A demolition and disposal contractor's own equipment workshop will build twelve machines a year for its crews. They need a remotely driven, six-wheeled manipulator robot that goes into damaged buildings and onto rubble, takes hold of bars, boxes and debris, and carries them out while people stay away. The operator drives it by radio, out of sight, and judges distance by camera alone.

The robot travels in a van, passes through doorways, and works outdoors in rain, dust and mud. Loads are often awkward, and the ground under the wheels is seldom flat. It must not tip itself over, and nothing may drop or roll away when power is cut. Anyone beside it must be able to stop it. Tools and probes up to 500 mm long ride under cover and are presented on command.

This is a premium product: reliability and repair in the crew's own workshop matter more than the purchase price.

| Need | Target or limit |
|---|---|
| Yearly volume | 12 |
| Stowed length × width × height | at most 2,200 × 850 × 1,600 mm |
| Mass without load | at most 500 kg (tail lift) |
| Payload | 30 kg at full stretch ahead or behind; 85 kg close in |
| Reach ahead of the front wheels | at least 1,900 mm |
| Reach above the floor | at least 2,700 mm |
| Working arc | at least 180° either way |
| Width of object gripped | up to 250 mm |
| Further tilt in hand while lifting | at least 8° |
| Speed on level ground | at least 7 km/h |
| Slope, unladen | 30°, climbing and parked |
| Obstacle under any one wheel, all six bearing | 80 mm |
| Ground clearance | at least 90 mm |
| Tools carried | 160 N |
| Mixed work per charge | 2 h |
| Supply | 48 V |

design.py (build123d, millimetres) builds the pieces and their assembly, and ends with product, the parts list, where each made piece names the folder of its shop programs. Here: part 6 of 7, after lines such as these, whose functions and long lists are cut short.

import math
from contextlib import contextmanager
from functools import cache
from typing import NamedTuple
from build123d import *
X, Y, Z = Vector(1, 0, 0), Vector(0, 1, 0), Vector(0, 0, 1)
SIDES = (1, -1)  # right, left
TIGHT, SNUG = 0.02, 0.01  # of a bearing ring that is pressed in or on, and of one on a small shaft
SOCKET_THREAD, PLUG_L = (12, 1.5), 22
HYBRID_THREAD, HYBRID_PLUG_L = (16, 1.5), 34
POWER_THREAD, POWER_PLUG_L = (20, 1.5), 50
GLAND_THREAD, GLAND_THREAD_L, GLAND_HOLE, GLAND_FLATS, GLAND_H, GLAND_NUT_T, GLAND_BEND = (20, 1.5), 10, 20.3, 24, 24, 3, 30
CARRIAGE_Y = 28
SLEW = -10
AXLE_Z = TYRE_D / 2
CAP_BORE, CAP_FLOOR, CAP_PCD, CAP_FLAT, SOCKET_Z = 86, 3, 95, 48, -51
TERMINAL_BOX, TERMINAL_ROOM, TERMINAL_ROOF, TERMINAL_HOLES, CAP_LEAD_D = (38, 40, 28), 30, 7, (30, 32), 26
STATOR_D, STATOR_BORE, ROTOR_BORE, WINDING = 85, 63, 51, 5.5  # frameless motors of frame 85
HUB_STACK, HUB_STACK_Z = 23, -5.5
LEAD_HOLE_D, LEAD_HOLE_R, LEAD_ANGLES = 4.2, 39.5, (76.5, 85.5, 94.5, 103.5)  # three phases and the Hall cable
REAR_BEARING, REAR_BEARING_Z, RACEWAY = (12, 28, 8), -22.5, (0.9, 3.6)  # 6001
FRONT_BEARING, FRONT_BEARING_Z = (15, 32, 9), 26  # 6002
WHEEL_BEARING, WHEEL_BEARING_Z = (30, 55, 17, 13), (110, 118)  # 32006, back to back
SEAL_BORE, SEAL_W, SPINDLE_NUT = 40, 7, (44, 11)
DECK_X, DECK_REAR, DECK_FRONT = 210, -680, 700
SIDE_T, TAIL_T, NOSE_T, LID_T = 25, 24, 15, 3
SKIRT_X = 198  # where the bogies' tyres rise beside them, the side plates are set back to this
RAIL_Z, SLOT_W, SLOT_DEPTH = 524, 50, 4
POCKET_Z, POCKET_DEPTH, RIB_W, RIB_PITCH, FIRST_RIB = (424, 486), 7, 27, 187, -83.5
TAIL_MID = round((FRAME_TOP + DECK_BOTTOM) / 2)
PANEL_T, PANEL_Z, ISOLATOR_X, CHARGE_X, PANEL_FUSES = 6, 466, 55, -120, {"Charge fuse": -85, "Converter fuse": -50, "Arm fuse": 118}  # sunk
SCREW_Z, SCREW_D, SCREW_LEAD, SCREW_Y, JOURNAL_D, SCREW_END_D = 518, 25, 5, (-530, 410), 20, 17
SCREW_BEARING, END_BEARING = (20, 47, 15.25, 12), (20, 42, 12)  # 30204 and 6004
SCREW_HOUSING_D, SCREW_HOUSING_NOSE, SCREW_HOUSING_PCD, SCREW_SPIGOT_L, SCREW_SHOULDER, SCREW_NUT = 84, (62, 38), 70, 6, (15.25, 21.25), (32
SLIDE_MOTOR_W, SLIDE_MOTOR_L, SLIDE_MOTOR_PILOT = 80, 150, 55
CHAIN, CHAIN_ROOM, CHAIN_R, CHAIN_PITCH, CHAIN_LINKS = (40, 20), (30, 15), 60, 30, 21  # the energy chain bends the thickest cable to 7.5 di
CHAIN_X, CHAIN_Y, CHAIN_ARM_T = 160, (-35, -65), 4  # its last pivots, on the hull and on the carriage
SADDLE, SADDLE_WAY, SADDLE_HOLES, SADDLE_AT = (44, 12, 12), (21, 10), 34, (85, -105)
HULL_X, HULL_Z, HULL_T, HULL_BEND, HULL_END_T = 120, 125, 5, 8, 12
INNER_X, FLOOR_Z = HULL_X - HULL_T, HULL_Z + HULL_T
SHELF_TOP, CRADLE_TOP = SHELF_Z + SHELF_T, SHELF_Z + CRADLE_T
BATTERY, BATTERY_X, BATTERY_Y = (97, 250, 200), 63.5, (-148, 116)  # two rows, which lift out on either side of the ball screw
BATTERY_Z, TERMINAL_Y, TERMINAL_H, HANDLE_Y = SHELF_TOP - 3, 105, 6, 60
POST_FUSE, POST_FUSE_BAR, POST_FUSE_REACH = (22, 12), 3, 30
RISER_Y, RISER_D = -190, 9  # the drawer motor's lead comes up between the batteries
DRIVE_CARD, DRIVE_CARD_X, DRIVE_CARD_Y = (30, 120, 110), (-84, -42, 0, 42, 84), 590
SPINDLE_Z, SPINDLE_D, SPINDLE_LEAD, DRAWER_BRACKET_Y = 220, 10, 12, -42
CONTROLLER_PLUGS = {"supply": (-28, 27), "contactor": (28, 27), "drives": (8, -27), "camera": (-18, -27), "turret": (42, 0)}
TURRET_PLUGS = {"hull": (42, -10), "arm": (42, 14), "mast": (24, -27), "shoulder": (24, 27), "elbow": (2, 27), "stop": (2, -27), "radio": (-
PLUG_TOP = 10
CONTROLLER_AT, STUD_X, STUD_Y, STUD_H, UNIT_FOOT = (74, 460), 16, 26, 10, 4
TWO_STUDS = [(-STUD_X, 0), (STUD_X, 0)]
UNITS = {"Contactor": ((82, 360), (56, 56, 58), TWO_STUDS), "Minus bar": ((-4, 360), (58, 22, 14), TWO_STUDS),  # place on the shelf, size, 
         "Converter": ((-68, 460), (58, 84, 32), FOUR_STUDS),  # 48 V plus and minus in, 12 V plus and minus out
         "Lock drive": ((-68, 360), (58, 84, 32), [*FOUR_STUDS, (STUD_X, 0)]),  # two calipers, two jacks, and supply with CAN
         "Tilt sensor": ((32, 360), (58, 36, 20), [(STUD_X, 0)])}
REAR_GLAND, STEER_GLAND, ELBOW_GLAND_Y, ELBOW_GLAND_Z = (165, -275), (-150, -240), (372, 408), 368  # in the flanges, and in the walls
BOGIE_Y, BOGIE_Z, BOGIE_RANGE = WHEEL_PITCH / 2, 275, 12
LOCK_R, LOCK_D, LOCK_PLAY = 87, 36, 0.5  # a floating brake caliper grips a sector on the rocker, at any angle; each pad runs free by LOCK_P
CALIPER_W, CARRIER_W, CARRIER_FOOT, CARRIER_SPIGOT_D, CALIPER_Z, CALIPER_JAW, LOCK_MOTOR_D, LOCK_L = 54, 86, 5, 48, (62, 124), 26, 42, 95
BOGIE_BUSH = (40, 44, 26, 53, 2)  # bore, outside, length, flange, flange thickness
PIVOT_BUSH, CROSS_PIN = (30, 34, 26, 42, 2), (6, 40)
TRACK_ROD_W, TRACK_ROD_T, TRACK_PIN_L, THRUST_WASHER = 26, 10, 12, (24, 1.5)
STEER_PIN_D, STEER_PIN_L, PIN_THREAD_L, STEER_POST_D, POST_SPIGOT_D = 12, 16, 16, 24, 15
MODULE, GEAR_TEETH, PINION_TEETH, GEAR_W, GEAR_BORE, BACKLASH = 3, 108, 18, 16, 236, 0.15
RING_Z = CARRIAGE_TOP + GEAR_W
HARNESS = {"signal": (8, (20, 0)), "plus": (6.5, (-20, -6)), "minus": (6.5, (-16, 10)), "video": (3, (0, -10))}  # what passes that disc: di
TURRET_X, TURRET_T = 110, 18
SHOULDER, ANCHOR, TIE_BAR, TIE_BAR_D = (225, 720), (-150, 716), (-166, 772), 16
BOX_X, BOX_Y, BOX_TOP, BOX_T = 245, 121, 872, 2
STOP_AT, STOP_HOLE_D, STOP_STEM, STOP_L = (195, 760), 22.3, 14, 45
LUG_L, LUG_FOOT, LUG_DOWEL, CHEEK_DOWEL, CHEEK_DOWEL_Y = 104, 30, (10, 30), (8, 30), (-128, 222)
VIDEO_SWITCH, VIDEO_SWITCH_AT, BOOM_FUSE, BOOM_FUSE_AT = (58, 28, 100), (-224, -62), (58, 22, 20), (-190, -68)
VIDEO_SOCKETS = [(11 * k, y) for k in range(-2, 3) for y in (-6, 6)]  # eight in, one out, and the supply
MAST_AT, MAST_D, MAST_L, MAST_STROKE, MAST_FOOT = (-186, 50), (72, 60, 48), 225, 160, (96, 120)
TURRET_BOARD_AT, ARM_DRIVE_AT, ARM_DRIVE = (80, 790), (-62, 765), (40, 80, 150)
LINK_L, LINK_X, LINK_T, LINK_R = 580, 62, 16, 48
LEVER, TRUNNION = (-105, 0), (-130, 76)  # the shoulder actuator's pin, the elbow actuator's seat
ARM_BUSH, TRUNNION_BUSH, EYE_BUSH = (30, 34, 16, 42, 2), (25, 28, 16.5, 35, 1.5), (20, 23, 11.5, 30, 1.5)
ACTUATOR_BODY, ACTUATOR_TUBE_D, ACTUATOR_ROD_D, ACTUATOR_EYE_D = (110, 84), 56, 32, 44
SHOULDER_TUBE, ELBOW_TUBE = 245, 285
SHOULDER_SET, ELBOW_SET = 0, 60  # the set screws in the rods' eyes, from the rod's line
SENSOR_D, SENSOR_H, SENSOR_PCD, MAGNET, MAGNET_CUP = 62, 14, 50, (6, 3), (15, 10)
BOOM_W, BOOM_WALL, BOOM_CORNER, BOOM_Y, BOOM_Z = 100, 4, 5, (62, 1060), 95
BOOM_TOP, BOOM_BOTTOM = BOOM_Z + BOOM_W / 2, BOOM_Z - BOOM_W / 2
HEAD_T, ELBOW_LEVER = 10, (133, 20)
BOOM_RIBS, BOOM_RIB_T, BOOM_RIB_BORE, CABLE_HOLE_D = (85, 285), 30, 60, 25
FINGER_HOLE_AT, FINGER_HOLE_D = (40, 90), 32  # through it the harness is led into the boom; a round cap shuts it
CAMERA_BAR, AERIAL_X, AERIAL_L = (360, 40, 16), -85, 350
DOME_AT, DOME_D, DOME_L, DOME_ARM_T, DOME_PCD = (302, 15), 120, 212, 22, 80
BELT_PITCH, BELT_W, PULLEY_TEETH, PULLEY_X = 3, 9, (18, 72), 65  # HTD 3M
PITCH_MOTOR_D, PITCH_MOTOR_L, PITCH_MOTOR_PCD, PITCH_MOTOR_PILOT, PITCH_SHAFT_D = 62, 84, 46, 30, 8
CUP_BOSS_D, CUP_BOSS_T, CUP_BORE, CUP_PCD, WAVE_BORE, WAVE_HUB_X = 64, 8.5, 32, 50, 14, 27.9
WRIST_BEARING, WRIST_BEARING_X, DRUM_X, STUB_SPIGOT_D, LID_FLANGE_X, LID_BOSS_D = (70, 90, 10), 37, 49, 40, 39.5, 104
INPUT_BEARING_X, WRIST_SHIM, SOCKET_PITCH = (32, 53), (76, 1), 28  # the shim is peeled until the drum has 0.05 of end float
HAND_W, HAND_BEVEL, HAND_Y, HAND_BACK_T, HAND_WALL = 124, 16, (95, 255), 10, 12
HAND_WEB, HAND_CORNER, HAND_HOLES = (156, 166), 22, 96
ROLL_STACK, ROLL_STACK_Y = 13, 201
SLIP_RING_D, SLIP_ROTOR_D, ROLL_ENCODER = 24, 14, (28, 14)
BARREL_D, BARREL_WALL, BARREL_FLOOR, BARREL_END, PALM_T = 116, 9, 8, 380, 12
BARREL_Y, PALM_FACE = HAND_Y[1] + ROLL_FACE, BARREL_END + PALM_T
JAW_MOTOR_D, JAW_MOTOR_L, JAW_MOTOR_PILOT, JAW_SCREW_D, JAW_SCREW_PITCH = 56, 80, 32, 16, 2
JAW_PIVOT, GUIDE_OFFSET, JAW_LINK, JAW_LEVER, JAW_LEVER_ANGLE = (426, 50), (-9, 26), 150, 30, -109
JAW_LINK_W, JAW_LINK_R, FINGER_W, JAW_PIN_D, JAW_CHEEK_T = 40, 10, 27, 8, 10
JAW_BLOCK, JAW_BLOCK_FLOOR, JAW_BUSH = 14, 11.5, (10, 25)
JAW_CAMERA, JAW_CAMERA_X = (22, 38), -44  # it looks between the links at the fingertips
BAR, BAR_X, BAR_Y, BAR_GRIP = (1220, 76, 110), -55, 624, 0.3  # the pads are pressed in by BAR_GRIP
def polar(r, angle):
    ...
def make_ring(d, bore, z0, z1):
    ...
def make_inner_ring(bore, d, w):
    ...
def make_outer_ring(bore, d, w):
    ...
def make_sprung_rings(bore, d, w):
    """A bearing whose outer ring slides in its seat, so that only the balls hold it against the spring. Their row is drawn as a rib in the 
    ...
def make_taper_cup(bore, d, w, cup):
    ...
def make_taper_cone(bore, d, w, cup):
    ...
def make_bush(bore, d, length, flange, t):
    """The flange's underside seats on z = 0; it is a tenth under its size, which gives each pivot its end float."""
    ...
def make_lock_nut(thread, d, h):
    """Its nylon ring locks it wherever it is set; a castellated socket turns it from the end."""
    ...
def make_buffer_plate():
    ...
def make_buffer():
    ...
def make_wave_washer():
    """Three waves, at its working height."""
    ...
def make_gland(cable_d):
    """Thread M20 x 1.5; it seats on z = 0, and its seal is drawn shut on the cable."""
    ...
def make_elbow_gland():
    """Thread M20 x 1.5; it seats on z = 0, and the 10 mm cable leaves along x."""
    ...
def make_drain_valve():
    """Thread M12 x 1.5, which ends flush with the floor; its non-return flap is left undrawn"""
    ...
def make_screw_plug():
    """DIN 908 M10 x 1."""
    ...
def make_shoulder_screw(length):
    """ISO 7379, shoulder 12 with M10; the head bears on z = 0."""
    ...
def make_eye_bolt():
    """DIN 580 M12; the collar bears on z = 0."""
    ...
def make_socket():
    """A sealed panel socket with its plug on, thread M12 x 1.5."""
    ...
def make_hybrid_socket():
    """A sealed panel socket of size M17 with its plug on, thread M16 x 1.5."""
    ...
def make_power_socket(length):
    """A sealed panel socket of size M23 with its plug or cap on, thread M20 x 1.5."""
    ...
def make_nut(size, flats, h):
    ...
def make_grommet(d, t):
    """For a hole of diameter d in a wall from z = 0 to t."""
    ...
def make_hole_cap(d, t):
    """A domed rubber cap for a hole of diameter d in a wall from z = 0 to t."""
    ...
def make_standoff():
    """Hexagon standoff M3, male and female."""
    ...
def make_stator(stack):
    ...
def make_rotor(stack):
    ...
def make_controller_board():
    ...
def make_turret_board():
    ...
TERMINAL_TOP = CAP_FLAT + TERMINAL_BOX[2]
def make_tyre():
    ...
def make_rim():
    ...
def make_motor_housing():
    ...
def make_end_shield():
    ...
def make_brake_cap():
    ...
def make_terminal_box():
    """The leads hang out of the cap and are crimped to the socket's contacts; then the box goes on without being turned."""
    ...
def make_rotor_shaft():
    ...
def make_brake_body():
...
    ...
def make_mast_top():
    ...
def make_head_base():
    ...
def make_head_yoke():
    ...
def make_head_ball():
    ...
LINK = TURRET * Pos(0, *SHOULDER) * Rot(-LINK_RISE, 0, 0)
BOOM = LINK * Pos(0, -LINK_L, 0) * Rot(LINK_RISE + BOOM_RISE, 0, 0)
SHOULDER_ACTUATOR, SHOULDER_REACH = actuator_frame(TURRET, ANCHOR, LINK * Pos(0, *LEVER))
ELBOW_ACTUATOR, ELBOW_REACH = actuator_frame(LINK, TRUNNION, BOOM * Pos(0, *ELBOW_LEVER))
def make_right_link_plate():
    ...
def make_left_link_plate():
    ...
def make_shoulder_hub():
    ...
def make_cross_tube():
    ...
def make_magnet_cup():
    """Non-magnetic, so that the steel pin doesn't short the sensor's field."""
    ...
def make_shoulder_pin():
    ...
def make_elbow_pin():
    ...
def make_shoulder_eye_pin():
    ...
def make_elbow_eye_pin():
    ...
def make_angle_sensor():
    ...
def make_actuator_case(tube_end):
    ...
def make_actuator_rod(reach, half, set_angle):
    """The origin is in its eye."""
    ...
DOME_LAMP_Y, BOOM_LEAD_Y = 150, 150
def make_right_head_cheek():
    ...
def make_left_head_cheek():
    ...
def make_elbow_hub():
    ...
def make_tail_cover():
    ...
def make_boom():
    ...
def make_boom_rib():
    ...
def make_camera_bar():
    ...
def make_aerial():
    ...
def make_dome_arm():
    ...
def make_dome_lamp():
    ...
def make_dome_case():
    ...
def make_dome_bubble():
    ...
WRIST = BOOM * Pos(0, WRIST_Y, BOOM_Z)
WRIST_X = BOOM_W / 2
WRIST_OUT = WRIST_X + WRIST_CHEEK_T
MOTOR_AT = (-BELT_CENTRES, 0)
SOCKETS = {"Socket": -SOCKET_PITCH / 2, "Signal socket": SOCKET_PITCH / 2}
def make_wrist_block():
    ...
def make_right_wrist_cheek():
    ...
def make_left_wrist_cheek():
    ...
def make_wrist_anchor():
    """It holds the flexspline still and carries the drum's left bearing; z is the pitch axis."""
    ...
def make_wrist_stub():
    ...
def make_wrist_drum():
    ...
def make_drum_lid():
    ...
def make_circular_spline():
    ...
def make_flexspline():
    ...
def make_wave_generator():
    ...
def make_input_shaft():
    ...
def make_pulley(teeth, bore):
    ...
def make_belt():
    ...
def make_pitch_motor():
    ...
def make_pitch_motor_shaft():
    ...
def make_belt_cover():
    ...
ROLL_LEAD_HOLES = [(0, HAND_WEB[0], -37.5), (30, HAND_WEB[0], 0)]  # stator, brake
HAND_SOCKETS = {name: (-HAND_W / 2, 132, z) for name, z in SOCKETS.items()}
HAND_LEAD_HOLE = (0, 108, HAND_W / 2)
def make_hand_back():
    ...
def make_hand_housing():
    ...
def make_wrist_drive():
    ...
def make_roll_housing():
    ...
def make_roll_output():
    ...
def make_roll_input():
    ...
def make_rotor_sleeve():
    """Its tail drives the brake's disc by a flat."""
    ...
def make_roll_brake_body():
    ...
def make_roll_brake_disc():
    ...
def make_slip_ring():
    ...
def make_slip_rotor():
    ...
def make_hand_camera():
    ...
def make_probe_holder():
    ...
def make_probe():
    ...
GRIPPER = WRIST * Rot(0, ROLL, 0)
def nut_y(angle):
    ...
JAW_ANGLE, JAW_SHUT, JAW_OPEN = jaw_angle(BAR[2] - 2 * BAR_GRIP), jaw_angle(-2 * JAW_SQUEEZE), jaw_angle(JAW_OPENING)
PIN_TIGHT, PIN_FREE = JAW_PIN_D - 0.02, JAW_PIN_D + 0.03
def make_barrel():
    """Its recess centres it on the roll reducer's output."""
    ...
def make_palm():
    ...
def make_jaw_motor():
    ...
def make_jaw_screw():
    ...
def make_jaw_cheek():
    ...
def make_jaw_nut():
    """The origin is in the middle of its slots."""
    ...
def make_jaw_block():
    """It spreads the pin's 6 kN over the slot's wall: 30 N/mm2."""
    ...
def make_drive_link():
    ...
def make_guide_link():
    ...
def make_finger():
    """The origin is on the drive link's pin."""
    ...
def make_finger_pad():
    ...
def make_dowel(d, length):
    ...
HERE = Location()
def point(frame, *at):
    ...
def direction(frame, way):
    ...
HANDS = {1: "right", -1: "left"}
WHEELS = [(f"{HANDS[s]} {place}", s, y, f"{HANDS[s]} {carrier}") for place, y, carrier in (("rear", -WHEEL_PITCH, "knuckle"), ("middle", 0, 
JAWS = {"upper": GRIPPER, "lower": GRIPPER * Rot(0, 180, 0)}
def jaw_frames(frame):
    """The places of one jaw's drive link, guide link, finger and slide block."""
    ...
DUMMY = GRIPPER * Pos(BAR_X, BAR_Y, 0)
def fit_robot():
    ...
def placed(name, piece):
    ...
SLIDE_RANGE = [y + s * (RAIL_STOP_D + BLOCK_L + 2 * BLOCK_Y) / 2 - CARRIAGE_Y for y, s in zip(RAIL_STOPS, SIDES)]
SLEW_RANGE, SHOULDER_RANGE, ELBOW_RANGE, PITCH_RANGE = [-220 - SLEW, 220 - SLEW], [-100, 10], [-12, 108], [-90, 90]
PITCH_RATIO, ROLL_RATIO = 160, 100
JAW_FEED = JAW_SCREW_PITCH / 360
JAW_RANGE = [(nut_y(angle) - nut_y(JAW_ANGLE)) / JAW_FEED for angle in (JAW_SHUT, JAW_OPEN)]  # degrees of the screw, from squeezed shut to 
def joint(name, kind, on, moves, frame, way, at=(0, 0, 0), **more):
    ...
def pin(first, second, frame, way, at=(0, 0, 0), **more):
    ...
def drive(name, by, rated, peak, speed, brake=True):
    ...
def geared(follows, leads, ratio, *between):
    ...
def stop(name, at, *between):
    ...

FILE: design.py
def arm_motion():
    mast = TURRET * MAST
    joints = [joint("slide", "slide", "hull", "carriage", CARRIAGE, Y, (0, 0, RAIL_Z), range=SLIDE_RANGE),
              joint("slide screw", "hinge", "hull", "slide screw", SCREW_AXIS, Z),
              joint("slew", "hinge", "carriage", "turret", CARRIAGE, Z, (0, 0, RING_Z), range=SLEW_RANGE),
              joint("pinion", "hinge", "turret", "pinion", PINION, Z),
              joint("shoulder", "hinge", "turret", "link", LINK, X, range=SHOULDER_RANGE),
              joint("shoulder trunnion", "hinge", "turret", "shoulder case", SHOULDER_ACTUATOR, X),
              joint("shoulder stroke", "slide", "shoulder case", "shoulder rod", SHOULDER_ACTUATOR, Y, (0, SHOULDER_TUBE, 0)),
              joint("elbow", "hinge", "link", "boom", BOOM, X, range=ELBOW_RANGE),
              joint("elbow trunnion", "hinge", "link", "elbow case", ELBOW_ACTUATOR, X),
              joint("elbow stroke", "slide", "elbow case", "elbow rod", ELBOW_ACTUATOR, Y, (0, ELBOW_TUBE, 0)),
              joint("pitch", "hinge", "boom", "hand", WRIST, X, range=PITCH_RANGE),
              joint("wave generator", "hinge", "boom", "wave generator", WRIST, X),
              joint("pitch rotor", "hinge", "boom", "pitch rotor", WRIST, X, (0, *MOTOR_AT)),
              joint("wrist roll", "hinge", "hand", "gripper", WRIST, Y, (0, BARREL_Y, 0)),
              joint("roll rotor", "hinge", "hand", "roll rotor", WRIST, Y, (0, ROLL_STACK_Y, 0)),
              joint("jaw nut", "slide", "gripper", "jaw nut", GRIPPER, Y, (0, nut_y(JAW_ANGLE), 0)),
              joint("jaws", "hinge", "gripper", "jaw screw", GRIPPER, -Y, (0, BARREL_END, 0), range=JAW_RANGE),
              joint("mast", "slide", "turret", "mast middle", mast, Z, (0, 0, MAST_L), range=[0, MAST_STROKE]),
              joint("mast top", "slide", "mast middle", "mast top", mast, Z, (0, 0, MAST_L)),
              joint("pan", "hinge", "mast top", "camera yoke", mast, Z, (0, 0, PAN_Z)),
              joint("tilt", "hinge", "camera yoke", "camera ball", mast, X, (0, 0, TILT_Z), range=[-30, 90])]
    loops = [pin("shoulder rod", "link", LINK, X, (0, *LEVER)), pin("elbow rod", "boom", BOOM, X, (0, *ELBOW_LEVER))]
    for name, frame in JAWS.items():
        link, guide, finger, slider = jaw_frames(frame)
        joints += [joint(f"{name} drive link", "hinge", "gripper", f"{name} drive link", link, X), joint(f"{name} guide link", "hinge", "gripper", f"{name} guide link", guide, X),
                   joint(f"{name} finger", "hinge", f"{name} drive link", f"{name} finger", finger, X), joint(f"{name} block", "slide", "jaw nut", f"{name} block", slider, Z)]
        loops += [pin(f"{name} guide link", f"{name} finger", finger, X, (0, *GUIDE_OFFSET)), pin(f"{name} block", f"{name} drive link", slider, X)]
    couples = [geared("slide screw", "slide", -360 / SCREW_LEAD, "Ball screw-1", "Ball nut-1"),
               {"follows": "pinion", "drive": "slew", "ratio": GEAR_TEETH / PINION_TEETH, "between": ["Pinion-1", "Ring gear-1"]},
               geared("wave generator", "pitch", PITCH_RATIO + 1, "Wave generator-1", "Circular spline-1"),
               {"follows": "pitch rotor", "drive": "wave generator", "between": ["Motor pulley-1", "Wave pulley-1"], "belt": "Belt-1"},
               geared("roll rotor", "wrist roll", -ROLL_RATIO, "Roll input-1", "Roll output-1"),
               {"follows": "jaw nut", "drive": "jaws", "ratio": JAW_FEED, "between": ["Jaw nut-1", "Jaw screw-1"]},
               geared("mast top", "mast", 1, "Mast top-1", "Mast middle-1")]
    # The mast is a closed unit: its inner screw, which moves both stages together, is left undrawn
    stops = [stop("slide", SLIDE_RANGE[0], "Rail block-2", "Rail stop-1"), stop("slide", SLIDE_RANGE[1], "Rail block-1", "Rail stop-2"),
             *(stop("jaws", at, "Jaw nut-1", "Jaw cheek-1") for at in JAW_RANGE)]
    # The actuators' levers change with the pose: 41 to 105 at the shoulder, 48 to 134 at the elbow. The torques listed hold from the pose as drawn outward (rated, at the shoulder, from 3 degrees on);
    # fully stowed they fall to 730 and 870 N m rated. The peaks listed are at 25 kN: the load cells' stop at 20 kN leaves 1200 and 1520 N m of them, and 820 and 970 N m fully stowed
    drives = [drive("slide", ["Slide motor-1", "Slide motor shaft-1"], 2000, 6000, 80), drive("slew", ["Slew motor-1", "Slew motor shaft-1"], 330, 520, 20),
              drive("shoulder", ["Shoulder case-1", "Shoulder rod-1"], 1200, 1500, 8), drive("elbow", ["Elbow case-1", "Elbow rod-1"], 1400, 1900, 10),
              drive("pitch", ["Pitch motor-1", "Pitch motor shaft-1"], 294, 640, 15), drive("wrist roll", ["Roll stator-1", "Roll rotor-1"], 67, 157, 60),
              drive("jaws", ["Jaw motor-1", "Jaw screw-1"], 8, 18, 540),  # 1.2 kN on each pad at the peak
              drive("mast", ["Mast case-1", "Mast middle-1"], 100, 150, 20),
              drive("pan", ["Head base-1", "Head yoke-1"], 0.5, 1, 90, False), drive("tilt", ["Head yoke-1", "Head ball-1"], 0.5, 1, 60, False)]
    return joints, loops, couples, stops, drives


# Along hull, turret and arm the cables are tied to bonded mounts, which are left off

def cable(d, *legs, bend=0, finish="black rubber"):
    """A cable along corner points, which are rounded; a fourth number is that corner's own radius. Each leg is a body, a frame and points in it; between two bodies the cable hangs free round the corners of a leg without one."""
    bodies, spots, radii = zip(*((body, Vector(point(frame, x, y, z)), r[0] if r else bend or 3.6 * d) for body, frame, *points in legs for x, y, z, *r in points))
    runs = [b - a for a, b in zip(spots, spots[1:])]
    ways = [run.normalized() for run in runs]
    wish = [0, *(r * math.tan(math.radians(a.get_angle(b)) / 2) for r, a, b in zip(radii[1:], ways, ways[1:])), 0]
    share = [1, *(min(1, run.length / max(a + b, 1)) for run, a, b in zip(runs, wish, wish[1:])), 1]
    cut = [w * min(share[k], share[k + 1]) for k, w in enumerate(wish)]
    through = []
    for k, way in enumerate(ways):
        for body, spot in ((bodies[k], spots[k] + way * cut[k]), (bodies[k + 1], spots[k + 1] - way * cut[k + 1])):
            if body and (not through or (spot - Vector(through[-1][1])).length > 2):
                through.append([body, point(HERE, *spot), direction(HERE, way)])
    return {"d": d, "finish": finish, "through": through}


def in_hull(d, *points, **more):
    return cable(d, ("hull", HERE, *points), **more)


RED = "#a01818 rubber"
LANE_Z, WINDOW_Z = 412, 462  # on the hull's flanges and under the bulkhead, and through its windows
POST_Z, CARD_TOP = BATTERY_Z + BATTERY[2] + TERMINAL_H + 4, SHELF_TOP + DRIVE_CARD[2] + 10


def to_card(card, socket):
    x, y = DRIVE_CARD_X[card] - 4, DRIVE_CARD_Y + 40 * socket
    return (x, y, LANE_Z), (x, y, CARD_TOP)


def hull_plug(name, z, pole=0):
    """A plug of the controller board, and the point over it where its cable turns."""
    x, y, top = point(CONTROLLER, *CONTROLLER_PLUGS[name], PLUG_TOP)
    return (x + pole, y, top), (x + pole, y, z)


def turret_plug(name, out):
    x, y, z = point(TURRET_BOARD, *TURRET_PLUGS[name], PLUG_TOP)
    return (x, y, z), (x + out, y, z)


def terminal(name, k, z):
    """A stud or socket of a unit on the shelf, and the point over it where its cable turns."""
    _, size, terminals = UNITS[name]
    x, y, top = point(UNIT_PLACES[name], *terminals[k], size[2] + STUD_H)
    return (x, y, top), (x, y, z)


def lug(name, k, d, dx, dy):
    """A cable that lies on such a stud, and the point beside it where it turns."""
    x, y, top = terminal(name, k, 0)[0]
    return (x, y, top + d / 2 - 0.5), (x + dx, y + dy, top + d / 2 - 0.5)


def on_panel(x, dx, dz, reach, y=PANEL_INSIDE):
    """A terminal on the back of the isolator, a fuse holder or the charging socket, and the point behind it where its lead turns."""
    return (x + dx, y, PANEL_Z + dz), (x + dx, PANEL_INSIDE - reach, PANEL_Z + dz)


def supply_cables():
    x, bus = BATTERY_X, CARD_TOP + 4.5
    first, second, third, last = (y + s * TERMINAL_Y for y in BATTERY_Y for s in (-1, 1))
    live = lambda d, *points: in_hull(d, *points, finish=RED)
    fused = POST_Z + POST_FUSE[1] + TERMINAL_H  # the main fuse's stud
    ahead, behind = (lambda reach, s=s: on_panel(ISOLATOR_X, s * 9, s * 8, reach) for s in SIDES)  # the isolator's two terminals
    holder = lambda name, s, reach: on_panel(PANEL_FUSES[name], s * 4, s * 3, reach)
    socket = lambda dx, dz, reach: on_panel(CHARGE_X, dx, dz, reach, PANEL_Y - 7)
    return [*(in_hull(9, (s * x, second, POST_Z), (s * x, third, POST_Z)) for s in SIDES), in_hull(9, (x, first, POST_Z), (-x, first, POST_Z)),
            live(9, (x + POST_FUSE_REACH, last, fused), (x + POST_FUSE_REACH, 520, fused), *ahead(50)[::-1]),
            live(9, *behind(60), (82, 520, WINDOW_Z - 4), *terminal("Contactor", 0, WINDOW_Z - 4)[::-1]),
            live(9, *lug("Contactor", 1, 9, 16, 44), (106, 485, bus), (106, 545, bus), (-90, 545, bus)),
            in_hull(9, (-x, last, POST_Z), (-x, 270, POST_Z), *terminal("Minus bar", 0, 440)[::-1]),
            in_hull(9, *lug("Minus bar", 1, 9, 0, 50), (-106, 490, bus), (-106, 557, bus), (90, 557, bus)),
            live(6.5, *lug("Contactor", 1, 6.5, -22, 20), (56, 440, 330), (104, 520, 430), *holder("Arm fuse", -1, 50)[::-1]),
            live(4, *behind(32), *holder("Converter fuse", 1, 32)[::-1]),
            live(4, *holder("Converter fuse", -1, 60), (-80, 530, WINDOW_Z), *terminal("Converter", 0, WINDOW_Z)[::-1]),
            in_hull(4, *lug("Converter", 1, 4, 14, -20), *lug("Minus bar", 1, 4, -12, 20)[::-1]),
            live(4, *terminal("Converter", 2, 320), *hull_plug("supply", 320, 3)[::-1]),
            in_hull(4, *terminal("Converter", 3, 312), *hull_plug("supply", 312, -3)[::-1]),
            live(5, *ahead(22), *holder("Charge fuse", 1, 22)[::-1]),
            live(4, *holder("Charge fuse", -1, 16), *socket(4, 4, 16)[::-1]),
            in_hull(4, *socket(-5, 3, 230), (-30, 330, 420), *lug("Minus bar", 0, 4, -16, -14)[::-1]),
            in_hull(4, *hull_plug("contactor", 296, -3), (98, UNITS["Contactor"][0][1] + UNITS["Contactor"][1][0] / 2, 296)),
            in_hull(5, *socket(0, -5, 70), (-106, 575, CARD_TOP + 2.5), (90, 575, CARD_TOP + 2.5))]

def wheel_cables():
    cables = []
    for name, s, y, carrier in WHEELS:
        frame, plug = hub_frame(s, y), TERMINAL_TOP + POWER_PLUG_L
        for u, v in (polar(LEAD_HOLE_R + 0.3, a) for a in LEAD_ANGLES):
            cables.append(cable(3, (carrier, frame, (u, v, HUB_STACK_Z - WINDING), (u, v, SOCKET_Z - 4), (u / 2, TERMINAL_TOP - TERMINAL_ROOF, SOCKET_Z - 2))))
        if y < 0:
            x, gate = s * REAR_GLAND[0], REAR_GLAND[1]
            slack, inside = gate + 10, [(x, gate, 350), (x, gate, 442), (s * 120, gate + 25, 442), (s * 127, -130, LANE_Z), (s * 127, 570, LANE_Z), *to_card(2 + 2 * s, 1)]
        else:
            x, front = s * (HULL_X + GLAND_BEND), y > 0
            gate, turn = ELBOW_GLAND_Y[front], s * (70 - 30 * front)
            slack, inside = gate - 24, [(x, gate, 300), (x, gate, ELBOW_GLAND_Z, GLAND_BEND), (turn, gate, ELBOW_GLAND_Z), (turn, gate + 56, LANE_Z), *to_card(2 + s * (2 - front), 0)]
        cables.append(cable(10, (carrier, frame, (0, plug, SOCKET_Z), (0, plug + (15 if y else 160), SOCKET_Z)), (None, HERE, (x, slack, AXLE_Z)), ("hull", HERE, *inside), bend=32))
    return cables


# Where each cable lies across the energy chain, and across and under the saddle; its corner under the plough; the height of its spiral
SLIDE_WAYS = {"signal": (10, (-6.5, 4), (3, -70.5, 529, 26), 618), "plus": (2, (0.8, 3.3), (3.5, -62.5, 534, 21), 600), "minus": (-5.5, (7.3, 3.3), (-4, -62.5, 520, 30), 608), "video": (-12, (4, 6.8), (-4, -70.5, 521, 32), 626)}


def to_turret(name, in_the_hull, on_the_turret, **more):
    """Through the energy chain and its saddle, and up in the plough. Inside the slewing ring it lies in a loose spiral, which takes the 440 degrees of slew, and from there it rises through the seal."""
    (d, hole), (lane, (beside, under), rise, coil_z), (low, high) = HARNESS[name], SLIDE_WAYS[name], CHAIN_Z
    x, held_x, held_z, turn, apex = CHAIN_X + lane, SADDLE_AT[0] + beside, CHAIN_ARM_Z - under, SADDLE_AT[1] - 44 - lane, CHAIN_BEND_Y + CHAIN_R
    sweep = 810 + (math.degrees(math.atan2(hole[1], hole[0])) + SLEW - 90) % 360
    steps = round(sweep / 45)
    coil = [(*polar(1.08 * (-rise[1] + (39 + rise[1]) * k / steps), sweep * k / steps - 90), coil_z) for k in range(1, steps + 1)]
    return cable(d, ("hull", HERE, *in_the_hull, (x, in_the_hull[-1][1], low), (x, apex, low, CHAIN_R)),
                 ("carriage", CARRIAGE, (x, apex - CARRIAGE_Y, high, CHAIN_R), (x, turn, high), (held_x, turn, held_z), (held_x, rise[1], held_z), rise, (*rise[:2], coil_z), *coil),
                 ("turret", TURRET, (*hole, coil_z), (*hole, on_the_turret[0][2]), *on_the_turret), bend=3.5 * d, **more)


def from_drive(x, z):
    return (x, ARM_DRIVE_AT[0] + ARM_DRIVE[1] / 2, z), (x, 8, z), (-TURRET_X, 8, z)


def to_tail(side):
    """Beside the nut bracket's way and round the end block, to the tail camera."""
    return (side * 105, -345, 480), (side * 105, -480, 497), (side * 105, -545, 497), (side * 30, -585, TAIL_MID), (side * 30, DECK_REAR + TAIL_T + 40, TAIL_MID)


def hull_cables():
    calipers = [cable(4, (f"{HANDS[s]} caliper", BOGIE, (s * (INNER_X - LOCK_L), 0, LOCK_R), (s * 4, 0, LOCK_R)), ("hull", HERE, (s * 4, BOGIE_Y + 30, 326 + 4 * s), *terminal("Lock drive", k, 318)[::-1])) for s, k in ((1, 1), (-1, 0))]
    jacks = [in_hull(4, point(at, 0, 100, 26), point(at, 0, 150, 26), (s * 134, -300, 498), (s * 130, -190, 436), (s * 130, 310, 436), (-56 + 6 * s, 326, 420), (-56 + 6 * s, 356, 330), *terminal("Lock drive", k, 322)[::-1])
             for s, at, k in zip(SIDES, JACKS, (3, 2))]
    (x, y), contacts = STEER_GLAND, point(HULL_STOPS[-1], 0, 0, SIDE_X - SKIRT_X + POCKET_DEPTH - STOP_L)
    return [*calipers, *jacks,
            in_hull(5, (-4, DRIVE_CARD_Y - 54, CARD_TOP - 5), (-4, 500, CARD_TOP - 5), *terminal("Lock drive", 4, 345)[::-1]),
            in_hull(7, (0, SLIDE_MOTOR_Y + SLIDE_MOTOR_L - 8, SCREW_Z - 33), *to_card(2, 1)),
            in_hull(4, (0, DRAWER_BRACKET_Y - 95, SPINDLE_Z), (0, RISER_Y, SPINDLE_Z), (0, RISER_Y, 300), (10, RISER_Y, 350), (10, RISER_Y, 400), (10, 480, 400), *to_card(2, 0)),
            in_hull(5, *hull_plug("drives", 340, 3), (-92, 505, 352), (-92, 537, CARD_TOP + 14), (-64, 537, CARD_TOP + 2.5), (80, 537, CARD_TOP + 2.5)),
            in_hull(4, *hull_plug("drives", 298, -3), *terminal("Tilt sensor", 0, 298)[::-1]),
            in_hull(5, *hull_plug("camera", 392), (-20, 440, 424), (-122, 380, 476), (-122, -280, 476), *to_tail(-1)),
            in_hull(4, *hull_plug("turret", 290, -7), (0, 410, 330), (-30, 390, 440), (-122, 330, contacts[2]), (-122, *contacts[1:]), contacts),
            in_hull(4, (-contacts[0], -220, 464), (118, -220, 464), (118, -284, 464), (-118, -284, 464), (-118, -220, 464), (contacts[0], -220, 464)),  # behind the batteries, from one hull button to the other
            cable(7, ("steering case", STEERING, (141, 0, 40), (165, 0, 40), (165, 50, 40)), (None, HERE, (-60, -340, 340)),
                  ("hull", HERE, (-120, -335, 330), (x, -315, 330), (x, y, 340), (x, y, 426), (x, -130, LANE_Z), (x, 672, LANE_Z), (-46, 672, LANE_Z), *to_card(1, 1))),
            to_turret("signal", [*hull_plug("turret", 306), (20, 400, 345), (20, 400, 434), (124, 345, 434), (124, 250, 456), (124, -120, 456)], [(70, 52, 690), (186, 62, 686), *turret_plug("hull", 38)[::-1]]),
            to_turret("plus", [on_panel(PANEL_FUSES["Arm fuse"], 4, 3, 0)[0], (122, -142, PANEL_Z + 3)], [(-70, 0, 692), *from_drive(-163, 695)[::-1]], finish=RED),
            to_turret("minus", [*terminal("Minus bar", 1, 430), (131, 300, 466), (131, -156, 466)], [(-70, 10, 700), *from_drive(-163, 703)[::-1]])]


def on_turret(d, *points):
    return cable(d, ("turret", TURRET, *points))


def round_shoulder(x, r):
    """Under and round the shoulder's hub, so that the cable slackens as the arm reaches out."""
    y, z = SHOULDER
    return ("turret", TURRET, (x, y - 70, z - r), *((x, y + u, z + v) for u, v in (polar(r * 1.04, a) for a in (-75, -45, -15))), (x, y + r + 3, z + 8)), (None, TURRET, (x, y + r + 6, z + 0.6 * r))


def up_the_arm(x, lane):
    """From a gap beside the lower link through its plate's window, round the elbow and into the boom."""
    s = math.copysign(1, x)
    return (*round_shoulder(x, 40), ("link", LINK, (x, -20, 46), (x, -50, 44), (x - s * 4, -170, 10 + lane), (s * 38, -270, 14 + lane), (s * (38 + lane), -490, 0), (s * (20 + lane), -560, -47), (s * (20 + lane), -580, -47)),
            (None, BOOM, (s * (20 + lane), -56, -8)), ("boom", BOOM, (s * (10 + lane), -33, 34), (s * lane, 25, BOOM_Z)))


def under_actuator(y, z):
    """From the left box to the right one."""
    return (-80, y - 18, z + 14), (0, y, z), (90, y + 20, z + 14)


def to_wrist(socket):
    z = SOCKETS[socket]
    return ("boom", BOOM, (0, 330, BOOM_Z + z / 2), (-28, 900, BOOM_Z + z / 2)), ("boom", WRIST, (-28, -200, z / 2), (-37, -146, z / 2), (-46, MOTOR_AT[0] - 4, z))


def arm_cables():
    drive_face, top, (x, y) = ARM_DRIVE_AT[0] + ARM_DRIVE[1] / 2, BOOM_TOP + 30, DOME_AT
    fuse = [point(BOX_UNITS["Boom fuse"], s * STUD_X, 0, BOOM_FUSE[2] + STUD_H) for s in (-1, 1)]
    return [on_turret(5, *turret_plug("arm", 22), (171, 72, 686), (120, 60, 686), *under_actuator(34, 676)[::-1], *from_drive(-146, 712)[::-1]),
            on_turret(6, *from_drive(-156, 706), *under_actuator(26, 686), (120, 44, 704), (176, 66, 704), (184, 40, 704)),
            on_turret(4, (-165, drive_face, 720), (-172, 17, 720)),
            on_turret(5, *turret_plug("mast", 20), (169, 52, 712), (120, 54, 712), *under_actuator(36, 692)[::-1], (-120, 16, 712), (-156, 28, 712)),
            on_turret(4, (STOP_AT[0], 47 - BOX_Y, STOP_AT[1]), (STOP_AT[0] + 5, -58, STOP_AT[1]), (232, -58, 772), (232, 53, 788), turret_plug("stop", 0)[0]),
            on_turret(6, *turret_plug("radio", 21), (RADIO_X - 20, 62, BOX_TOP)),
            on_turret(4, *turret_plug("shoulder", 18), (167, 100, 742), (140, 88, SHOULDER[1]), (140, 135, SHOULDER[1]), (135, SHOULDER[0] - SENSOR_D / 2, SHOULDER[1])),
            cable(6, ("turret", TURRET, *from_drive(-150, 702), (-80, 20, 704), (-50, -10, 704)), ("shoulder case", SHOULDER_ACTUATOR, (-50, 80, 0), (-50, ACTUATOR_BODY[0] / 2, 0))),
            cable(6, ("turret", TURRET, *from_drive(-150, 692), (-45, 60, 690)), *round_shoulder(-45, 52), ("link", LINK, (-45, 25, 56), (-45, 0, 66)), ("elbow case", ELBOW_ACTUATOR, (-45, -70, 0), (-45, -ACTUATOR_BODY[0] / 2, 0))),
            cable(4, ("turret", TURRET, *turret_plug("elbow", 34), (183, 84, 710), (120, 58, 706), (84, 70, 700)), *round_shoulder(84, 40), ("link", LINK, (84, -20, 46), (84, -50, 44), (82, -200, 42), (84, SENSOR_D / 2 - LINK_L, 0))),
            *(cable(4, ("turret", TURRET, (-TURRET_OUT - ARM_DRIVE[0], at[1] - 4, 720), (*at[:2], 720), at), finish=RED) for at in fuse),
            cable(8, ("turret", TURRET, *from_drive(-141, 696), (-50, 26, 684), (40, 44, 680), (92, 80, 686)), *up_the_arm(92, 0), *to_wrist("Socket")),
            cable(6, ("turret", TURRET, *turret_plug("domes", 46), (195, 84, 700), (120, 60, 698), (98, 74, 694)), *up_the_arm(100, 8),
                  ("boom", BOOM, (4, BOOM_LEAD_Y - 2, BOOM_Z), (3, BOOM_LEAD_Y, top), (x - 50, y + 40, top - 12), (x, y, top - 5), (x, y, BOOM_TOP - DOME_ARM_T))),
            cable(4, ("turret", TURRET, (RADIO_X - 13, 58, BOX_TOP), (RADIO_X - 13, 58, 712), (120, 62, 712), (104, 76, 700)), *up_the_arm(106, -7),
                  ("boom", BOOM, (-4, BOOM_LEAD_Y, BOOM_Z), (-4, BOOM_LEAD_Y, top - 4), (AERIAL_X + 7, BOOM_RIBS[0] + 6, top - 4))),
            cable(5, ("boom", BOOM, (x - 10, y - 6, BOOM_TOP - DOME_ARM_T), (x - 10, y - 6, top - 16), (150, 56, top - 22), (-150, 56, top - 22), (-x, y, top - 16), (-x, y, BOOM_TOP - DOME_ARM_T))),
            *(cable(3, ("boom", BOOM, (s * x, y + 10, BOOM_TOP - DOME_ARM_T), (s * x, y + 10, BOOM_TOP + 3), (s * x, DOME_LAMP_Y, BOOM_TOP + 3))) for s in SIDES)]


def from_switch(k):
    """From a socket of the video switch, round the arm drive."""
    x, y, z = point(BOX_UNITS["Video switch"], *VIDEO_SOCKETS[k], VIDEO_SWITCH[2] + STUD_H)
    return (x, y, z), (x, y, z + 45 - 3 * k), (-195, -6, z + 45 - 3 * k)


def video_cables():
    """75 ohm coax, single (3) or twin (4), from every camera to the video switch, and from there to the radio."""
    through = lambda k, y, z: (*from_switch(k), (-160, y - 4, z), (-TURRET_X, y, z))
    top, (x, y) = BOOM_TOP + 34, DOME_AT
    return [to_turret("video", [*to_tail(1)[::-1], (116, -200, 484), (CHAIN_X - 12, -176, 440)], [(-70, -14, 682), *through(0, -6, 692)[::-1]]),
            on_turret(3, *from_switch(2)[:2], (-205, -6, 808), (-205, -6, 735), (-200, 17, 735)),
            cable(4, ("turret", TURRET, *through(4, -6, 704), (-100, 30, 700), (-100, 74, 694)), *up_the_arm(-100, 8),
                  ("boom", BOOM, (0, BOOM_LEAD_Y - 8, BOOM_Z), (0, BOOM_LEAD_Y + 6, BOOM_TOP - 10), (0, BOOM_LEAD_Y + 6, top), (x - 50, y + 50, top - 10), (x + 8, y, top - 4), (x + 8, y, BOOM_TOP - DOME_ARM_T))),
            cable(4, ("turret", TURRET, *through(6, -2, 712), (-92, 30, 696), (-92, 80, 686)), *up_the_arm(-92, 0), *to_wrist("Signal socket")),
            on_turret(3, *through(8, 4, 716), *under_actuator(20, 690), (120, 44, 712), (RADIO_X - 26, 54, 712), (RADIO_X - 26, 54, BOX_TOP)),
            on_turret(4, *through(9, -8, 698), *under_actuator(18, 680), (120, 42, 694), (175, 48, 694), *turret_plug("video", 27)[::-1])]


def hand_cables():
    loop, face = -WRIST_OUT - 86, HAND_Y[0] + 26
    in_hand = lambda d, *points: cable(d, ("hand", WRIST, *points))
    lead = lambda d, *points: cable(d, ("gripper", DUMMY, *points), bend=70, finish="white rubber")
    rear = -BAR[1] / 2
    (inner, y, power), (_, _, signal) = (Vector(at) + X * 13 for at in HAND_SOCKETS.values())
    (_, _, stator), (brake, _, _) = ROLL_LEAD_HOLES
    return [cable(4, ("boom", WRIST, (WRIST_X - PITCH_MOTOR_L, MOTOR_AT[0] + 2, power), (13 - WRIST_OUT, MOTOR_AT[0] + 2, power))),
            *(cable(d, ("boom", WRIST, (-WRIST_OUT - plug, MOTOR_AT[0], z), (loop, MOTOR_AT[0], z)), ("hand", WRIST, (loop, y, z), (-WRIST_OUT - plug, y, z)), bend=50)
              for d, z, plug in ((8, power, HYBRID_PLUG_L), (6, signal, PLUG_L))),
            in_hand(6, (inner, y, power - 2), (-28, y, power - 2), (-12, face + 2.5, power - 2)),
            in_hand(3, (inner, y + 3, power + 3), (-30, y + 3, power + 3), (-8, HAND_WEB[0] - 4.5 - ROLL_ENCODER[1], -6)),
            in_hand(4, (0, face, -22), (0, 140, stator - 0.8), (0, ROLL_STACK_Y - WINDING, stator - 0.8)),
            in_hand(3, (brake - 6, face, 0), (brake, 140, 0), (brake, HAND_WEB[1], 0)),
            in_hand(5, (0, face, 0), (0, HAND_WEB[0] - 3 - ROLL_ENCODER[1], 0)),
            in_hand(4, (inner, y - 3, power + 3), (-24, y - 4, power + 3), (-16, y - 4, 36), (1.7, HAND_LEAD_HOLE[1], 38), Vector(HAND_LEAD_HOLE) + X * 1.7),
            in_hand(3, (inner, y, signal + 2), (-36, y, signal + 2), (-34, 120, 38), (-2.6, HAND_LEAD_HOLE[1], 38), Vector(HAND_LEAD_HOLE) - X * 2.6),
            in_hand(3, (inner, y, signal - 2), (-28, y, signal - 2), (-8, HAND_WEB[0] - 4.5 - ROLL_ENCODER[1], 6)),
            cable(4, ("gripper", GRIPPER, (0, BARREL_Y + BARREL_FLOOR, 0), (0, BARREL_END - JAW_MOTOR_L, 0))),
            cable(3, ("gripper", GRIPPER, (-4, BARREL_Y + BARREL_FLOOR + 1.5, 0), (JAW_CAMERA_X, BARREL_Y + 20, 0), (JAW_CAMERA_X, PALM_FACE - 7, 0))),
            lead(11, (10, rear, 45), (0, -90, 75), (-90, -110, 108), (-200, -110, 65), (-250, -90, -35), (-215, rear, -55)),
            lead(9, (-10, rear, 30), (-40, -85, 45), (-150, -85, 36), (-195, -75, -20), (-170, rear, -40)),
            lead(11, (-540, rear + 10, 70), (-500, rear, 100), (-300, rear, 104), (-130, rear, 80), (-60, rear + 10, BAR[2] / 2 + 4)),
            lead(11, (95, rear, 0), (120, -70, -25), (200, -70, -62), (300, -70, -62), (290, -70, 30), (180, -70, 48), (146, rear, 30)),
            lead(10, (90, rear, -35), (88, -80, -80), (95, -80, -290), (230, -80, -250), (370, -80, -140), (432, -70, -50), (440, rear, -15)),
            lead(9, (150, rear, 30), (166, -58, 38), (220, -54, 54), (330, -48, 70), (440, -52, 62), (600, rear - 6, 50))]


def harness():
    return supply_cables() + wheel_cables() + hull_cables() + arm_cables() + video_cables() + hand_cables()


if __name__ == "__main__":
    fit_robot()
    assembly = Compound(children=[
        *placed("Right hull half", make_right_hull_half()),  # Right hull half
        *placed("Left hull half", make_left_hull_half()),  # Left hull half
        *placed("Hull rear", make_hull_rear()),  # Hull rear
        *placed("Drain valve", make_drain_valve()),  # Drain valve
        *placed("Runner rail", make_runner_rail()),  # Runner rail
        *placed("Runner slide", make_runner_slide()),  # Runner slide
        *placed("Drawer motor", make_drawer_motor()),  # Drawer motor
        *placed("Drawer spindle", make_drawer_spindle()),  # Drawer spindle
        *placed("Drawer nut", make_drawer_nut()),  # Drawer nut
        *placed("Drawer bracket", make_drawer_bracket()),  # Drawer bracket
        *placed("Drawer", make_drawer()),  # Drawer
        *placed("Hull front", make_hull_front()),  # Hull front
        *placed("Drawer front", make_drawer_front()),  # Drawer front
        *placed("Drawer gasket", make_drawer_gasket()),  # Drawer gasket
        *placed("Pivot block", make_pivot_block()),  # Pivot block
        *placed("Shelf", make_shelf()),  # Shelf
        *placed("Clamp pillar", make_clamp_pillar()),  # Clamp pillar
        *placed("Bogie shaft", make_bogie_shaft()),  # Bogie shaft
        *placed("Lock carrier", make_lock_carrier()),  # Lock carrier
        *placed("Lock case", make_lock_case()),  # Lock case
        *placed("Lock bolt", make_lock_bolt()),  # Lock bolt
        *placed("Hull gland", make_gland(10)),  # Hull gland
        *placed("Steering gland", make_gland(7)),  # Steering gland
        *placed("Elbow gland", make_elbow_gland()),  # Elbow gland
        *placed("Gland nut", make_nut(GLAND_THREAD[0], GLAND_FLATS, GLAND_NUT_T)),  # Gland nut
        *placed("Drive card", make_drive_card()),  # Drive card
        *placed("Lock drive", make_power_unit(*UNITS["Lock drive"][1:])),  # Lock drive
        *placed("Isolator", make_isolator()),  # Isolator
        *placed("Charging socket", make_power_socket(28)),  # Charging socket
        *placed("Contactor", make_power_unit(*UNITS["Contactor"][1:])),  # Contactor
        *placed("Main fuse", make_main_fuse()),  # Main fuse
        *placed("Arm fuse", make_panel_fuse()),  # Arm fuse
        *placed("Converter fuse", make_panel_fuse()),  # Converter fuse
        *placed("Charge fuse", make_panel_fuse()),  # Charge fuse
        *placed("Minus bar", make_power_unit(*UNITS["Minus bar"][1:])),  # Minus bar
        *placed("Converter", make_power_unit(*UNITS["Converter"][1:])),  # Converter
        *placed("Tilt sensor", make_power_unit(*UNITS["Tilt sensor"][1:])),  # Tilt sensor
        *placed("Standoff", make_standoff()),  # Standoff
        *placed("Controller board", make_controller_board()),  # Controller board
        *placed("Battery", make_battery()),  # Battery
        *placed("Battery clamp", make_battery_clamp()),  # Battery clamp
        *placed("Clamp pad", make_clamp_pad()),  # Clamp pad
        *placed("Chain trough", make_chain_trough()),  # Chain trough
        *placed("Energy chain", make_energy_chain()),  # Energy chain
        *placed("Chain bracket", make_chain_bracket()),  # Chain bracket
        *placed("Chain arm", make_chain_arm()),  # Chain arm
        *placed("Cable saddle", make_cable_saddle()),  # Cable saddle
        *placed("Axle plate", make_axle_plate()),  # Axle plate
        *placed("Axle post", make_axle_post()),  # Axle post
        *placed("Bush 30x26", make_bush(*PIVOT_BUSH)),  # Bush 30x26
        *placed("Jack case", make_jack_case()),  # Jack case
        *placed("Jack ram", make_jack_ram()),  # Jack ram
        *placed("Right side plate", make_right_side_plate()),  # Right side plate
        *placed("Screw housing", make_screw_housing()),  # Screw housing
        *placed("Screw bearing inner ring", make_taper_cone(*SCREW_BEARING)),  # Screw bearing inner ring
        *placed("Screw bearing outer ring", make_taper_cup(*SCREW_BEARING)),  # Screw bearing outer ring
        *placed("Ball screw", make_ball_screw()),  # Ball screw
        *placed("Ball nut", make_ball_nut()),  # Ball nut
        *placed("Nut bracket", make_nut_bracket()),  # Nut bracket
        *placed("Screw nut", make_lock_nut(JOURNAL_D, *SCREW_NUT)),  # Screw nut
        *placed("Bulkhead", make_bulkhead()),  # Bulkhead
        *placed("Slide motor", make_slide_motor()),  # Slide motor
        *placed("Slide motor shaft", make_slide_motor_shaft()),  # Slide motor shaft
        *placed("Bearing 6004 inner ring", make_inner_ring(*END_BEARING)),  # Bearing 6004 inner ring
        *placed("Bearing 6004 outer ring", make_outer_ring(*END_BEARING)),  # Bearing 6004 outer ring
        *placed("End block", make_end_block()),  # End block
        *placed("Left side plate", make_left_side_plate()),  # Left side plate
        *placed("Tail plate", make_tail_plate()),  # Tail plate
        *placed("Tail camera", make_tail_camera()),  # Tail camera
        *placed("Nose plate", make_nose_plate()),  # Nose plate
        *placed("Nose plug", make_screw_plug()),  # Nose plug
        *placed("Deck floor", make_deck_floor()),  # Deck floor
        *placed("Rail", make_rail()),  # Rail
        *placed("Rail block", make_rail_block()),  # Rail block
        *placed("Rail stop", make_rail_stop()),  # Rail stop
        *placed("Eye bolt", make_eye_bolt()),  # Eye bolt
        *placed("Axle buffer", make_buffer()),  # Axle buffer
        *placed("Bogie buffer", make_buffer()),  # Bogie buffer
        *placed("Buffer plate", make_buffer_plate()),  # Buffer plate
        *placed("Rocker", make_rocker()),  # Rocker
        *placed("Rocker hub", make_rocker_hub()),  # Rocker hub
        *placed("Lock sector", make_lock_sector()),  # Lock sector
        *placed("Bush 40x26", make_bush(*BOGIE_BUSH)),  # Bush 40x26
        *placed("End cap", make_end_cap()),  # End cap
        *placed("Beam rear plate", make_beam_rear_plate()),  # Beam rear plate
        *placed("Kingpin block", make_kingpin_block()),  # Kingpin block
        *placed("Beam front plate", make_beam_front_plate()),  # Beam front plate
        *placed("Steering anchor", make_steering_anchor()),  # Steering anchor
        *placed("Right knuckle", make_right_knuckle()),  # Right knuckle
        *placed("Steering arm", make_steering_arm()),  # Steering arm
        *placed("Steering post", make_steering_post()),  # Steering post
        *placed("Kingpin", make_kingpin()),  # Kingpin
        *placed("Left knuckle", make_left_knuckle()),  # Left knuckle
        *placed("Track rod", make_track_rod()),  # Track rod
        *placed("Bush 12x10", make_ring(STEER_PIN_D + 2 + TIGHT, STEER_PIN_D, 0, TRACK_ROD_T)),  # Bush 12x10
        *placed("Thrust washer", make_ring(THRUST_WASHER[0], STEER_PIN_D + 0.2, 0, THRUST_WASHER[1])),  # Thrust washer
        *placed("Track rod pin", make_shoulder_screw(TRACK_PIN_L)),  # Track rod pin
        *placed("Jam nut", make_nut(10, 16, 5)),  # Jam nut
        *placed("Steering case", make_steering_case()),  # Steering case
        *placed("Steering rod", make_steering_rod()),  # Steering rod
        *placed("Steering pin", make_shoulder_screw(STEER_PIN_L)),  # Steering pin
        *placed("Axle pin", make_axle_pin()),  # Axle pin
        *placed("Dowel 6x40", make_dowel(*CROSS_PIN)),  # Dowel 6x40
        *placed("Motor housing", make_motor_housing()),  # Motor housing
        *placed("Hub stator", make_stator(HUB_STACK)),  # Hub stator
        *placed("Rotor shaft", make_rotor_shaft()),  # Rotor shaft
        *placed("Hub rotor", make_rotor(HUB_STACK)),  # Hub rotor
        *placed("Bearing 6002 inner ring", make_inner_ring(*FRONT_BEARING)),  # Bearing 6002 inner ring
        *placed("Bearing 6002 outer ring", make_outer_ring(*FRONT_BEARING)),  # Bearing 6002 outer ring
        *placed("Bearing 6001 inner ring", make_sprung_rings(*REAR_BEARING)[0]),  # Bearing 6001 inner ring
        *placed("Bearing 6001 outer ring", make_sprung_rings(*REAR_BEARING)[1]),  # Bearing 6001 outer ring
        *placed("End shield", make_end_shield()),  # End shield
        *placed("Wave washer", make_wave_washer()),  # Wave washer
        *placed("Brake body", make_brake_body()),  # Brake body
        *placed("Brake disc", make_brake_disc()),  # Brake disc
        *placed("Brake cap", make_brake_cap()),  # Brake cap
        *placed("Reducer case", make_reducer_case()),  # Reducer case
        *placed("Reducer sun", make_reducer_sun()),  # Reducer sun
        *placed("Reducer carrier", make_reducer_carrier()),  # Reducer carrier
        *placed("Hub nose", make_hub_nose()),  # Hub nose
        *placed("Wheel bearing inner ring", make_taper_cone(*WHEEL_BEARING)),  # Wheel bearing inner ring
        *placed("Wheel bearing outer ring", make_taper_cup(*WHEEL_BEARING)),  # Wheel bearing outer ring
        *placed("Hub seal", make_ring(WHEEL_BEARING[1], SEAL_BORE, 0, SEAL_W)),  # Hub seal
        *placed("Wheel spindle", make_wheel_spindle()),  # Wheel spindle
        *placed("Spindle nut", make_lock_nut(WHEEL_BEARING[0], *SPINDLE_NUT)),  # Spindle nut
        *placed("Terminal box", make_terminal_box()),  # Terminal box
        *placed("Motor socket", make_power_socket(POWER_PLUG_L)),  # Motor socket
        *placed("Deck lid", make_deck_lid()),  # Deck lid
        *placed("Slot lip", make_slot_lip()),  # Slot lip
        *placed("Front lid", make_front_lid()),  # Front lid
        *placed("Lid gasket", make_lid_gasket()),  # Lid gasket
        *placed("Nose cover", make_nose_cover()),  # Nose cover
        *placed("Lip plough", make_lip_plough()),  # Lip plough
        *placed("Carriage cheek", make_carriage_cheek()),  # Carriage cheek
        *placed("Carriage fence", make_carriage_fence()),  # Carriage fence
        *placed("Carriage plate", make_carriage_plate()),  # Carriage plate
        *placed("Ring gear", make_ring_gear()),  # Ring gear
        *placed("Slew outer ring", make_slew_outer_ring()),  # Slew outer ring
        *placed("Slew inner ring", make_slew_inner_ring()),  # Slew inner ring
        *placed("Slew spigot", make_slew_spigot()),  # Slew spigot
        *placed("Harness seal", make_harness_seal()),  # Harness seal

        *placed("Rim", make_rim()),  # Rim
        *placed("Tyre", make_tyre()),  # Tyre
        *placed("Turret base", make_turret_base()),  # Turret base
        *placed("Dowel 10x30", make_dowel(*LUG_DOWEL)),  # Dowel 10x30
        *placed("Dowel 8x30", make_dowel(*CHEEK_DOWEL)),  # Dowel 8x30
        *placed("Diamond pin", make_diamond_pin()),  # Diamond pin
        *placed("Right turret cheek", make_right_turret_cheek()),  # Right turret cheek
        *placed("Box gasket", make_box_gasket()),  # Box gasket
        *placed("Bush 30x16", make_bush(*ARM_BUSH)),  # Bush 30x16
        *placed("Turret grommet", make_grommet(TURRET_CABLE_D, TURRET_T)),  # Turret grommet
        *placed("Left turret cheek", make_left_turret_cheek()),  # Left turret cheek
        *placed("Turret board", make_turret_board()),  # Turret board
        *placed("Arm drive", make_arm_drive()),  # Arm drive
        *placed("Mast apron", make_mast_apron()),  # Mast apron
        *placed("Video switch", make_video_switch()),  # Video switch
        *placed("Boom fuse", make_power_unit(BOOM_FUSE, TWO_STUDS)),  # Boom fuse
        *placed("Slew motor", make_slew_motor()),  # Slew motor
        *placed("Slew motor shaft", make_slew_motor_shaft()),  # Slew motor shaft
        *placed("Pinion key", make_pinion_key()),  # Pinion key
        *placed("Pinion", make_pinion()),  # Pinion
        *placed("Gear guard", make_gear_guard()),  # Gear guard
        *placed("Mast case", make_mast_case()),  # Mast case
        *placed("Mast middle", make_mast_middle()),  # Mast middle
        *placed("Mast top", make_mast_top()),  # Mast top
        *placed("Left box", make_left_box()),  # Left box
        *placed("Head base", make_head_base()),  # Head base
        *placed("Head yoke", make_head_yoke()),  # Head yoke
        *placed("Head ball", make_head_ball()),  # Head ball
        *placed("Shoulder case", make_actuator_case(SHOULDER_TUBE)),  # Shoulder case
        *placed("Shoulder rod", make_actuator_rod(SHOULDER_REACH, LINK_X - EYE_BUSH[4], SHOULDER_SET)),  # Shoulder rod
        *placed("Anchor lug", make_anchor_lug()),  # Anchor lug
        *placed("Bush 25x16", make_bush(*TRUNNION_BUSH)),  # Bush 25x16
        *placed("Tie bar", make_tie_bar()),  # Tie bar
        *placed("Shoulder hub", make_shoulder_hub()),  # Shoulder hub
        *placed("Right link plate", make_right_link_plate()),  # Right link plate
        *placed("Bush 20x11", make_bush(*EYE_BUSH)),  # Bush 20x11
        *placed("Cross tube", make_cross_tube()),  # Cross tube
        *placed("Elbow case", make_actuator_case(ELBOW_TUBE)),  # Elbow case
        *placed("Elbow rod", make_actuator_rod(ELBOW_REACH, BOOM_W / 2 - EYE_BUSH[4], ELBOW_SET)),  # Elbow rod
        *placed("Left link plate", make_left_link_plate()),  # Left link plate
        *placed("Shoulder pin", make_shoulder_pin()),  # Shoulder pin
        *placed("Magnet cup", make_magnet_cup()),  # Magnet cup
        *placed("Magnet", make_ring(MAGNET[0], 0, 0, MAGNET[1])),  # Magnet
        *placed("Angle sensor", make_angle_sensor()),  # Angle sensor
        *placed("Shoulder eye pin", make_shoulder_eye_pin()),  # Shoulder eye pin
        *placed("Right box", make_right_box()),  # Right box
        *placed("Box grommet", make_grommet(BOX_LEAD_D, BOX_T)),  # Box grommet
        *placed("Radio", make_radio()),  # Radio
        *placed("Radio lid", make_radio_lid()),  # Radio lid
        *placed("Stop button", make_stop_button()),  # Stop button
        *placed("Stop contacts", make_stop_contacts()),  # Stop contacts
        *placed("Boom", make_boom()),  # Boom
        *placed("Boom grommet", make_grommet(CABLE_HOLE_D, BOOM_WALL)),  # Boom grommet
        *placed("Boom rib", make_boom_rib()),  # Boom rib
        *placed("Right head cheek", make_right_head_cheek()),  # Right head cheek
        *placed("Head cap", make_hole_cap(FINGER_HOLE_D, HEAD_T)),  # Head cap
        *placed("Elbow hub", make_elbow_hub()),  # Elbow hub
        *placed("Left head cheek", make_left_head_cheek()),  # Left head cheek
        *placed("Wrist block", make_wrist_block()),  # Wrist block
        *placed("Elbow pin", make_elbow_pin()),  # Elbow pin
        *placed("Elbow eye pin", make_elbow_eye_pin()),  # Elbow eye pin
        *placed("Tail cover", make_tail_cover()),  # Tail cover
        *placed("Camera bar", make_camera_bar()),  # Camera bar
        *placed("Aerial", make_aerial()),  # Aerial
        *placed("Dome arm", make_dome_arm()),  # Dome arm
        *placed("Dome case", make_dome_case()),  # Dome case
        *placed("Dome bubble", make_dome_bubble()),  # Dome bubble
        *placed("Dome lamp", make_dome_lamp()),  # Dome lamp
        *placed("Wrist drum", make_wrist_drum()),  # Wrist drum
        *placed("Hand back", make_hand_back()),  # Hand back
        *placed("Wrist drive", make_wrist_drive()),  # Wrist drive
        *placed("Hand housing", make_hand_housing()),  # Hand housing
        *placed("Roll brake body", make_roll_brake_body()),  # Roll brake body
        *placed("Roll brake disc", make_roll_brake_disc()),  # Roll brake disc
        *placed("Roll stator", make_stator(ROLL_STACK)),  # Roll stator
        *placed("Roll housing", make_roll_housing()),  # Roll housing
        *placed("Roll output", make_roll_output()),  # Roll output
        *placed("Roll input", make_roll_input()),  # Roll input
        *placed("Rotor sleeve", make_rotor_sleeve()),  # Rotor sleeve
        *placed("Roll rotor", make_rotor(ROLL_STACK)),  # Roll rotor
        *placed("Slip ring", make_slip_ring()),  # Slip ring
        *placed("Slip rotor", make_slip_rotor()),  # Slip rotor
        *placed("Socket", make_hybrid_socket()),  # Socket
        *placed("Signal socket", make_socket()),  # Signal socket
        *placed("Wrist anchor", make_wrist_anchor()),  # Wrist anchor
        *placed("Left wrist cheek", make_left_wrist_cheek()),  # Left wrist cheek
        *placed("Wrist bearing inner ring", make_inner_ring(*WRIST_BEARING)),  # Wrist bearing inner ring
        *placed("Wrist bearing outer ring", make_outer_ring(*WRIST_BEARING)),  # Wrist bearing outer ring
        *placed("Flexspline", make_flexspline()),  # Flexspline
        *placed("Circular spline", make_circular_spline()),  # Circular spline
        *placed("Wrist stub", make_wrist_stub()),  # Wrist stub
        *placed("Wrist shim", make_ring(WRIST_SHIM[0], WRIST_BEARING[0] + 0.2, 0, WRIST_SHIM[1])),  # Wrist shim
        *placed("Drum lid", make_drum_lid()),  # Drum lid
        *placed("Input shaft", make_input_shaft()),  # Input shaft
        *placed("Wave generator", make_wave_generator()),  # Wave generator
        *placed("Right wrist cheek", make_right_wrist_cheek()),  # Right wrist cheek
        *placed("Pitch motor", make_pitch_motor()),  # Pitch motor
        *placed("Pitch motor shaft", make_pitch_motor_shaft()),  # Pitch motor shaft
        *placed("Motor pulley", make_pulley(PULLEY_TEETH[0], PITCH_SHAFT_D)),  # Motor pulley
        *placed("Wave pulley", make_pulley(PULLEY_TEETH[1], WAVE_BORE)),  # Wave pulley
        *placed("Belt", make_belt()),  # Belt
        *placed("Belt cover", make_belt_cover()),  # Belt cover
        *placed("Hand camera", make_hand_camera()),  # Hand camera
        *placed("Probe holder", make_probe_holder()),  # Probe holder
        *placed("Probe", make_probe()),  # Probe
        *placed("Barrel", make_barrel()),  # Barrel
        *placed("Palm", make_palm()),  # Palm
        *placed("Jaw motor", make_jaw_motor()),  # Jaw motor
        *placed("Jaw screw", make_jaw_screw()),  # Jaw screw
        *placed("Jaw nut", make_jaw_nut()),  # Jaw nut
        *placed("Jaw cheek", make_jaw_cheek()),  # Jaw cheek
        *placed("Finger", make_finger()),  # Finger
        *placed("Finger pad", make_finger_pad()),  # Finger pad
        *placed("Drive link", make_drive_link()),  # Drive link
        *placed("Jaw block", make_jaw_block()),  # Jaw block
        *placed("Bush 8x25", make_ring(JAW_BUSH[0], PIN_FREE, 0, JAW_BUSH[1])),  # Bush 8x25
        *placed("Dowel 8x40", make_dowel(JAW_PIN_D, JAW_LINK_W)),  # Dowel 8x40
        *placed("Guide link", make_guide_link()),  # Guide link
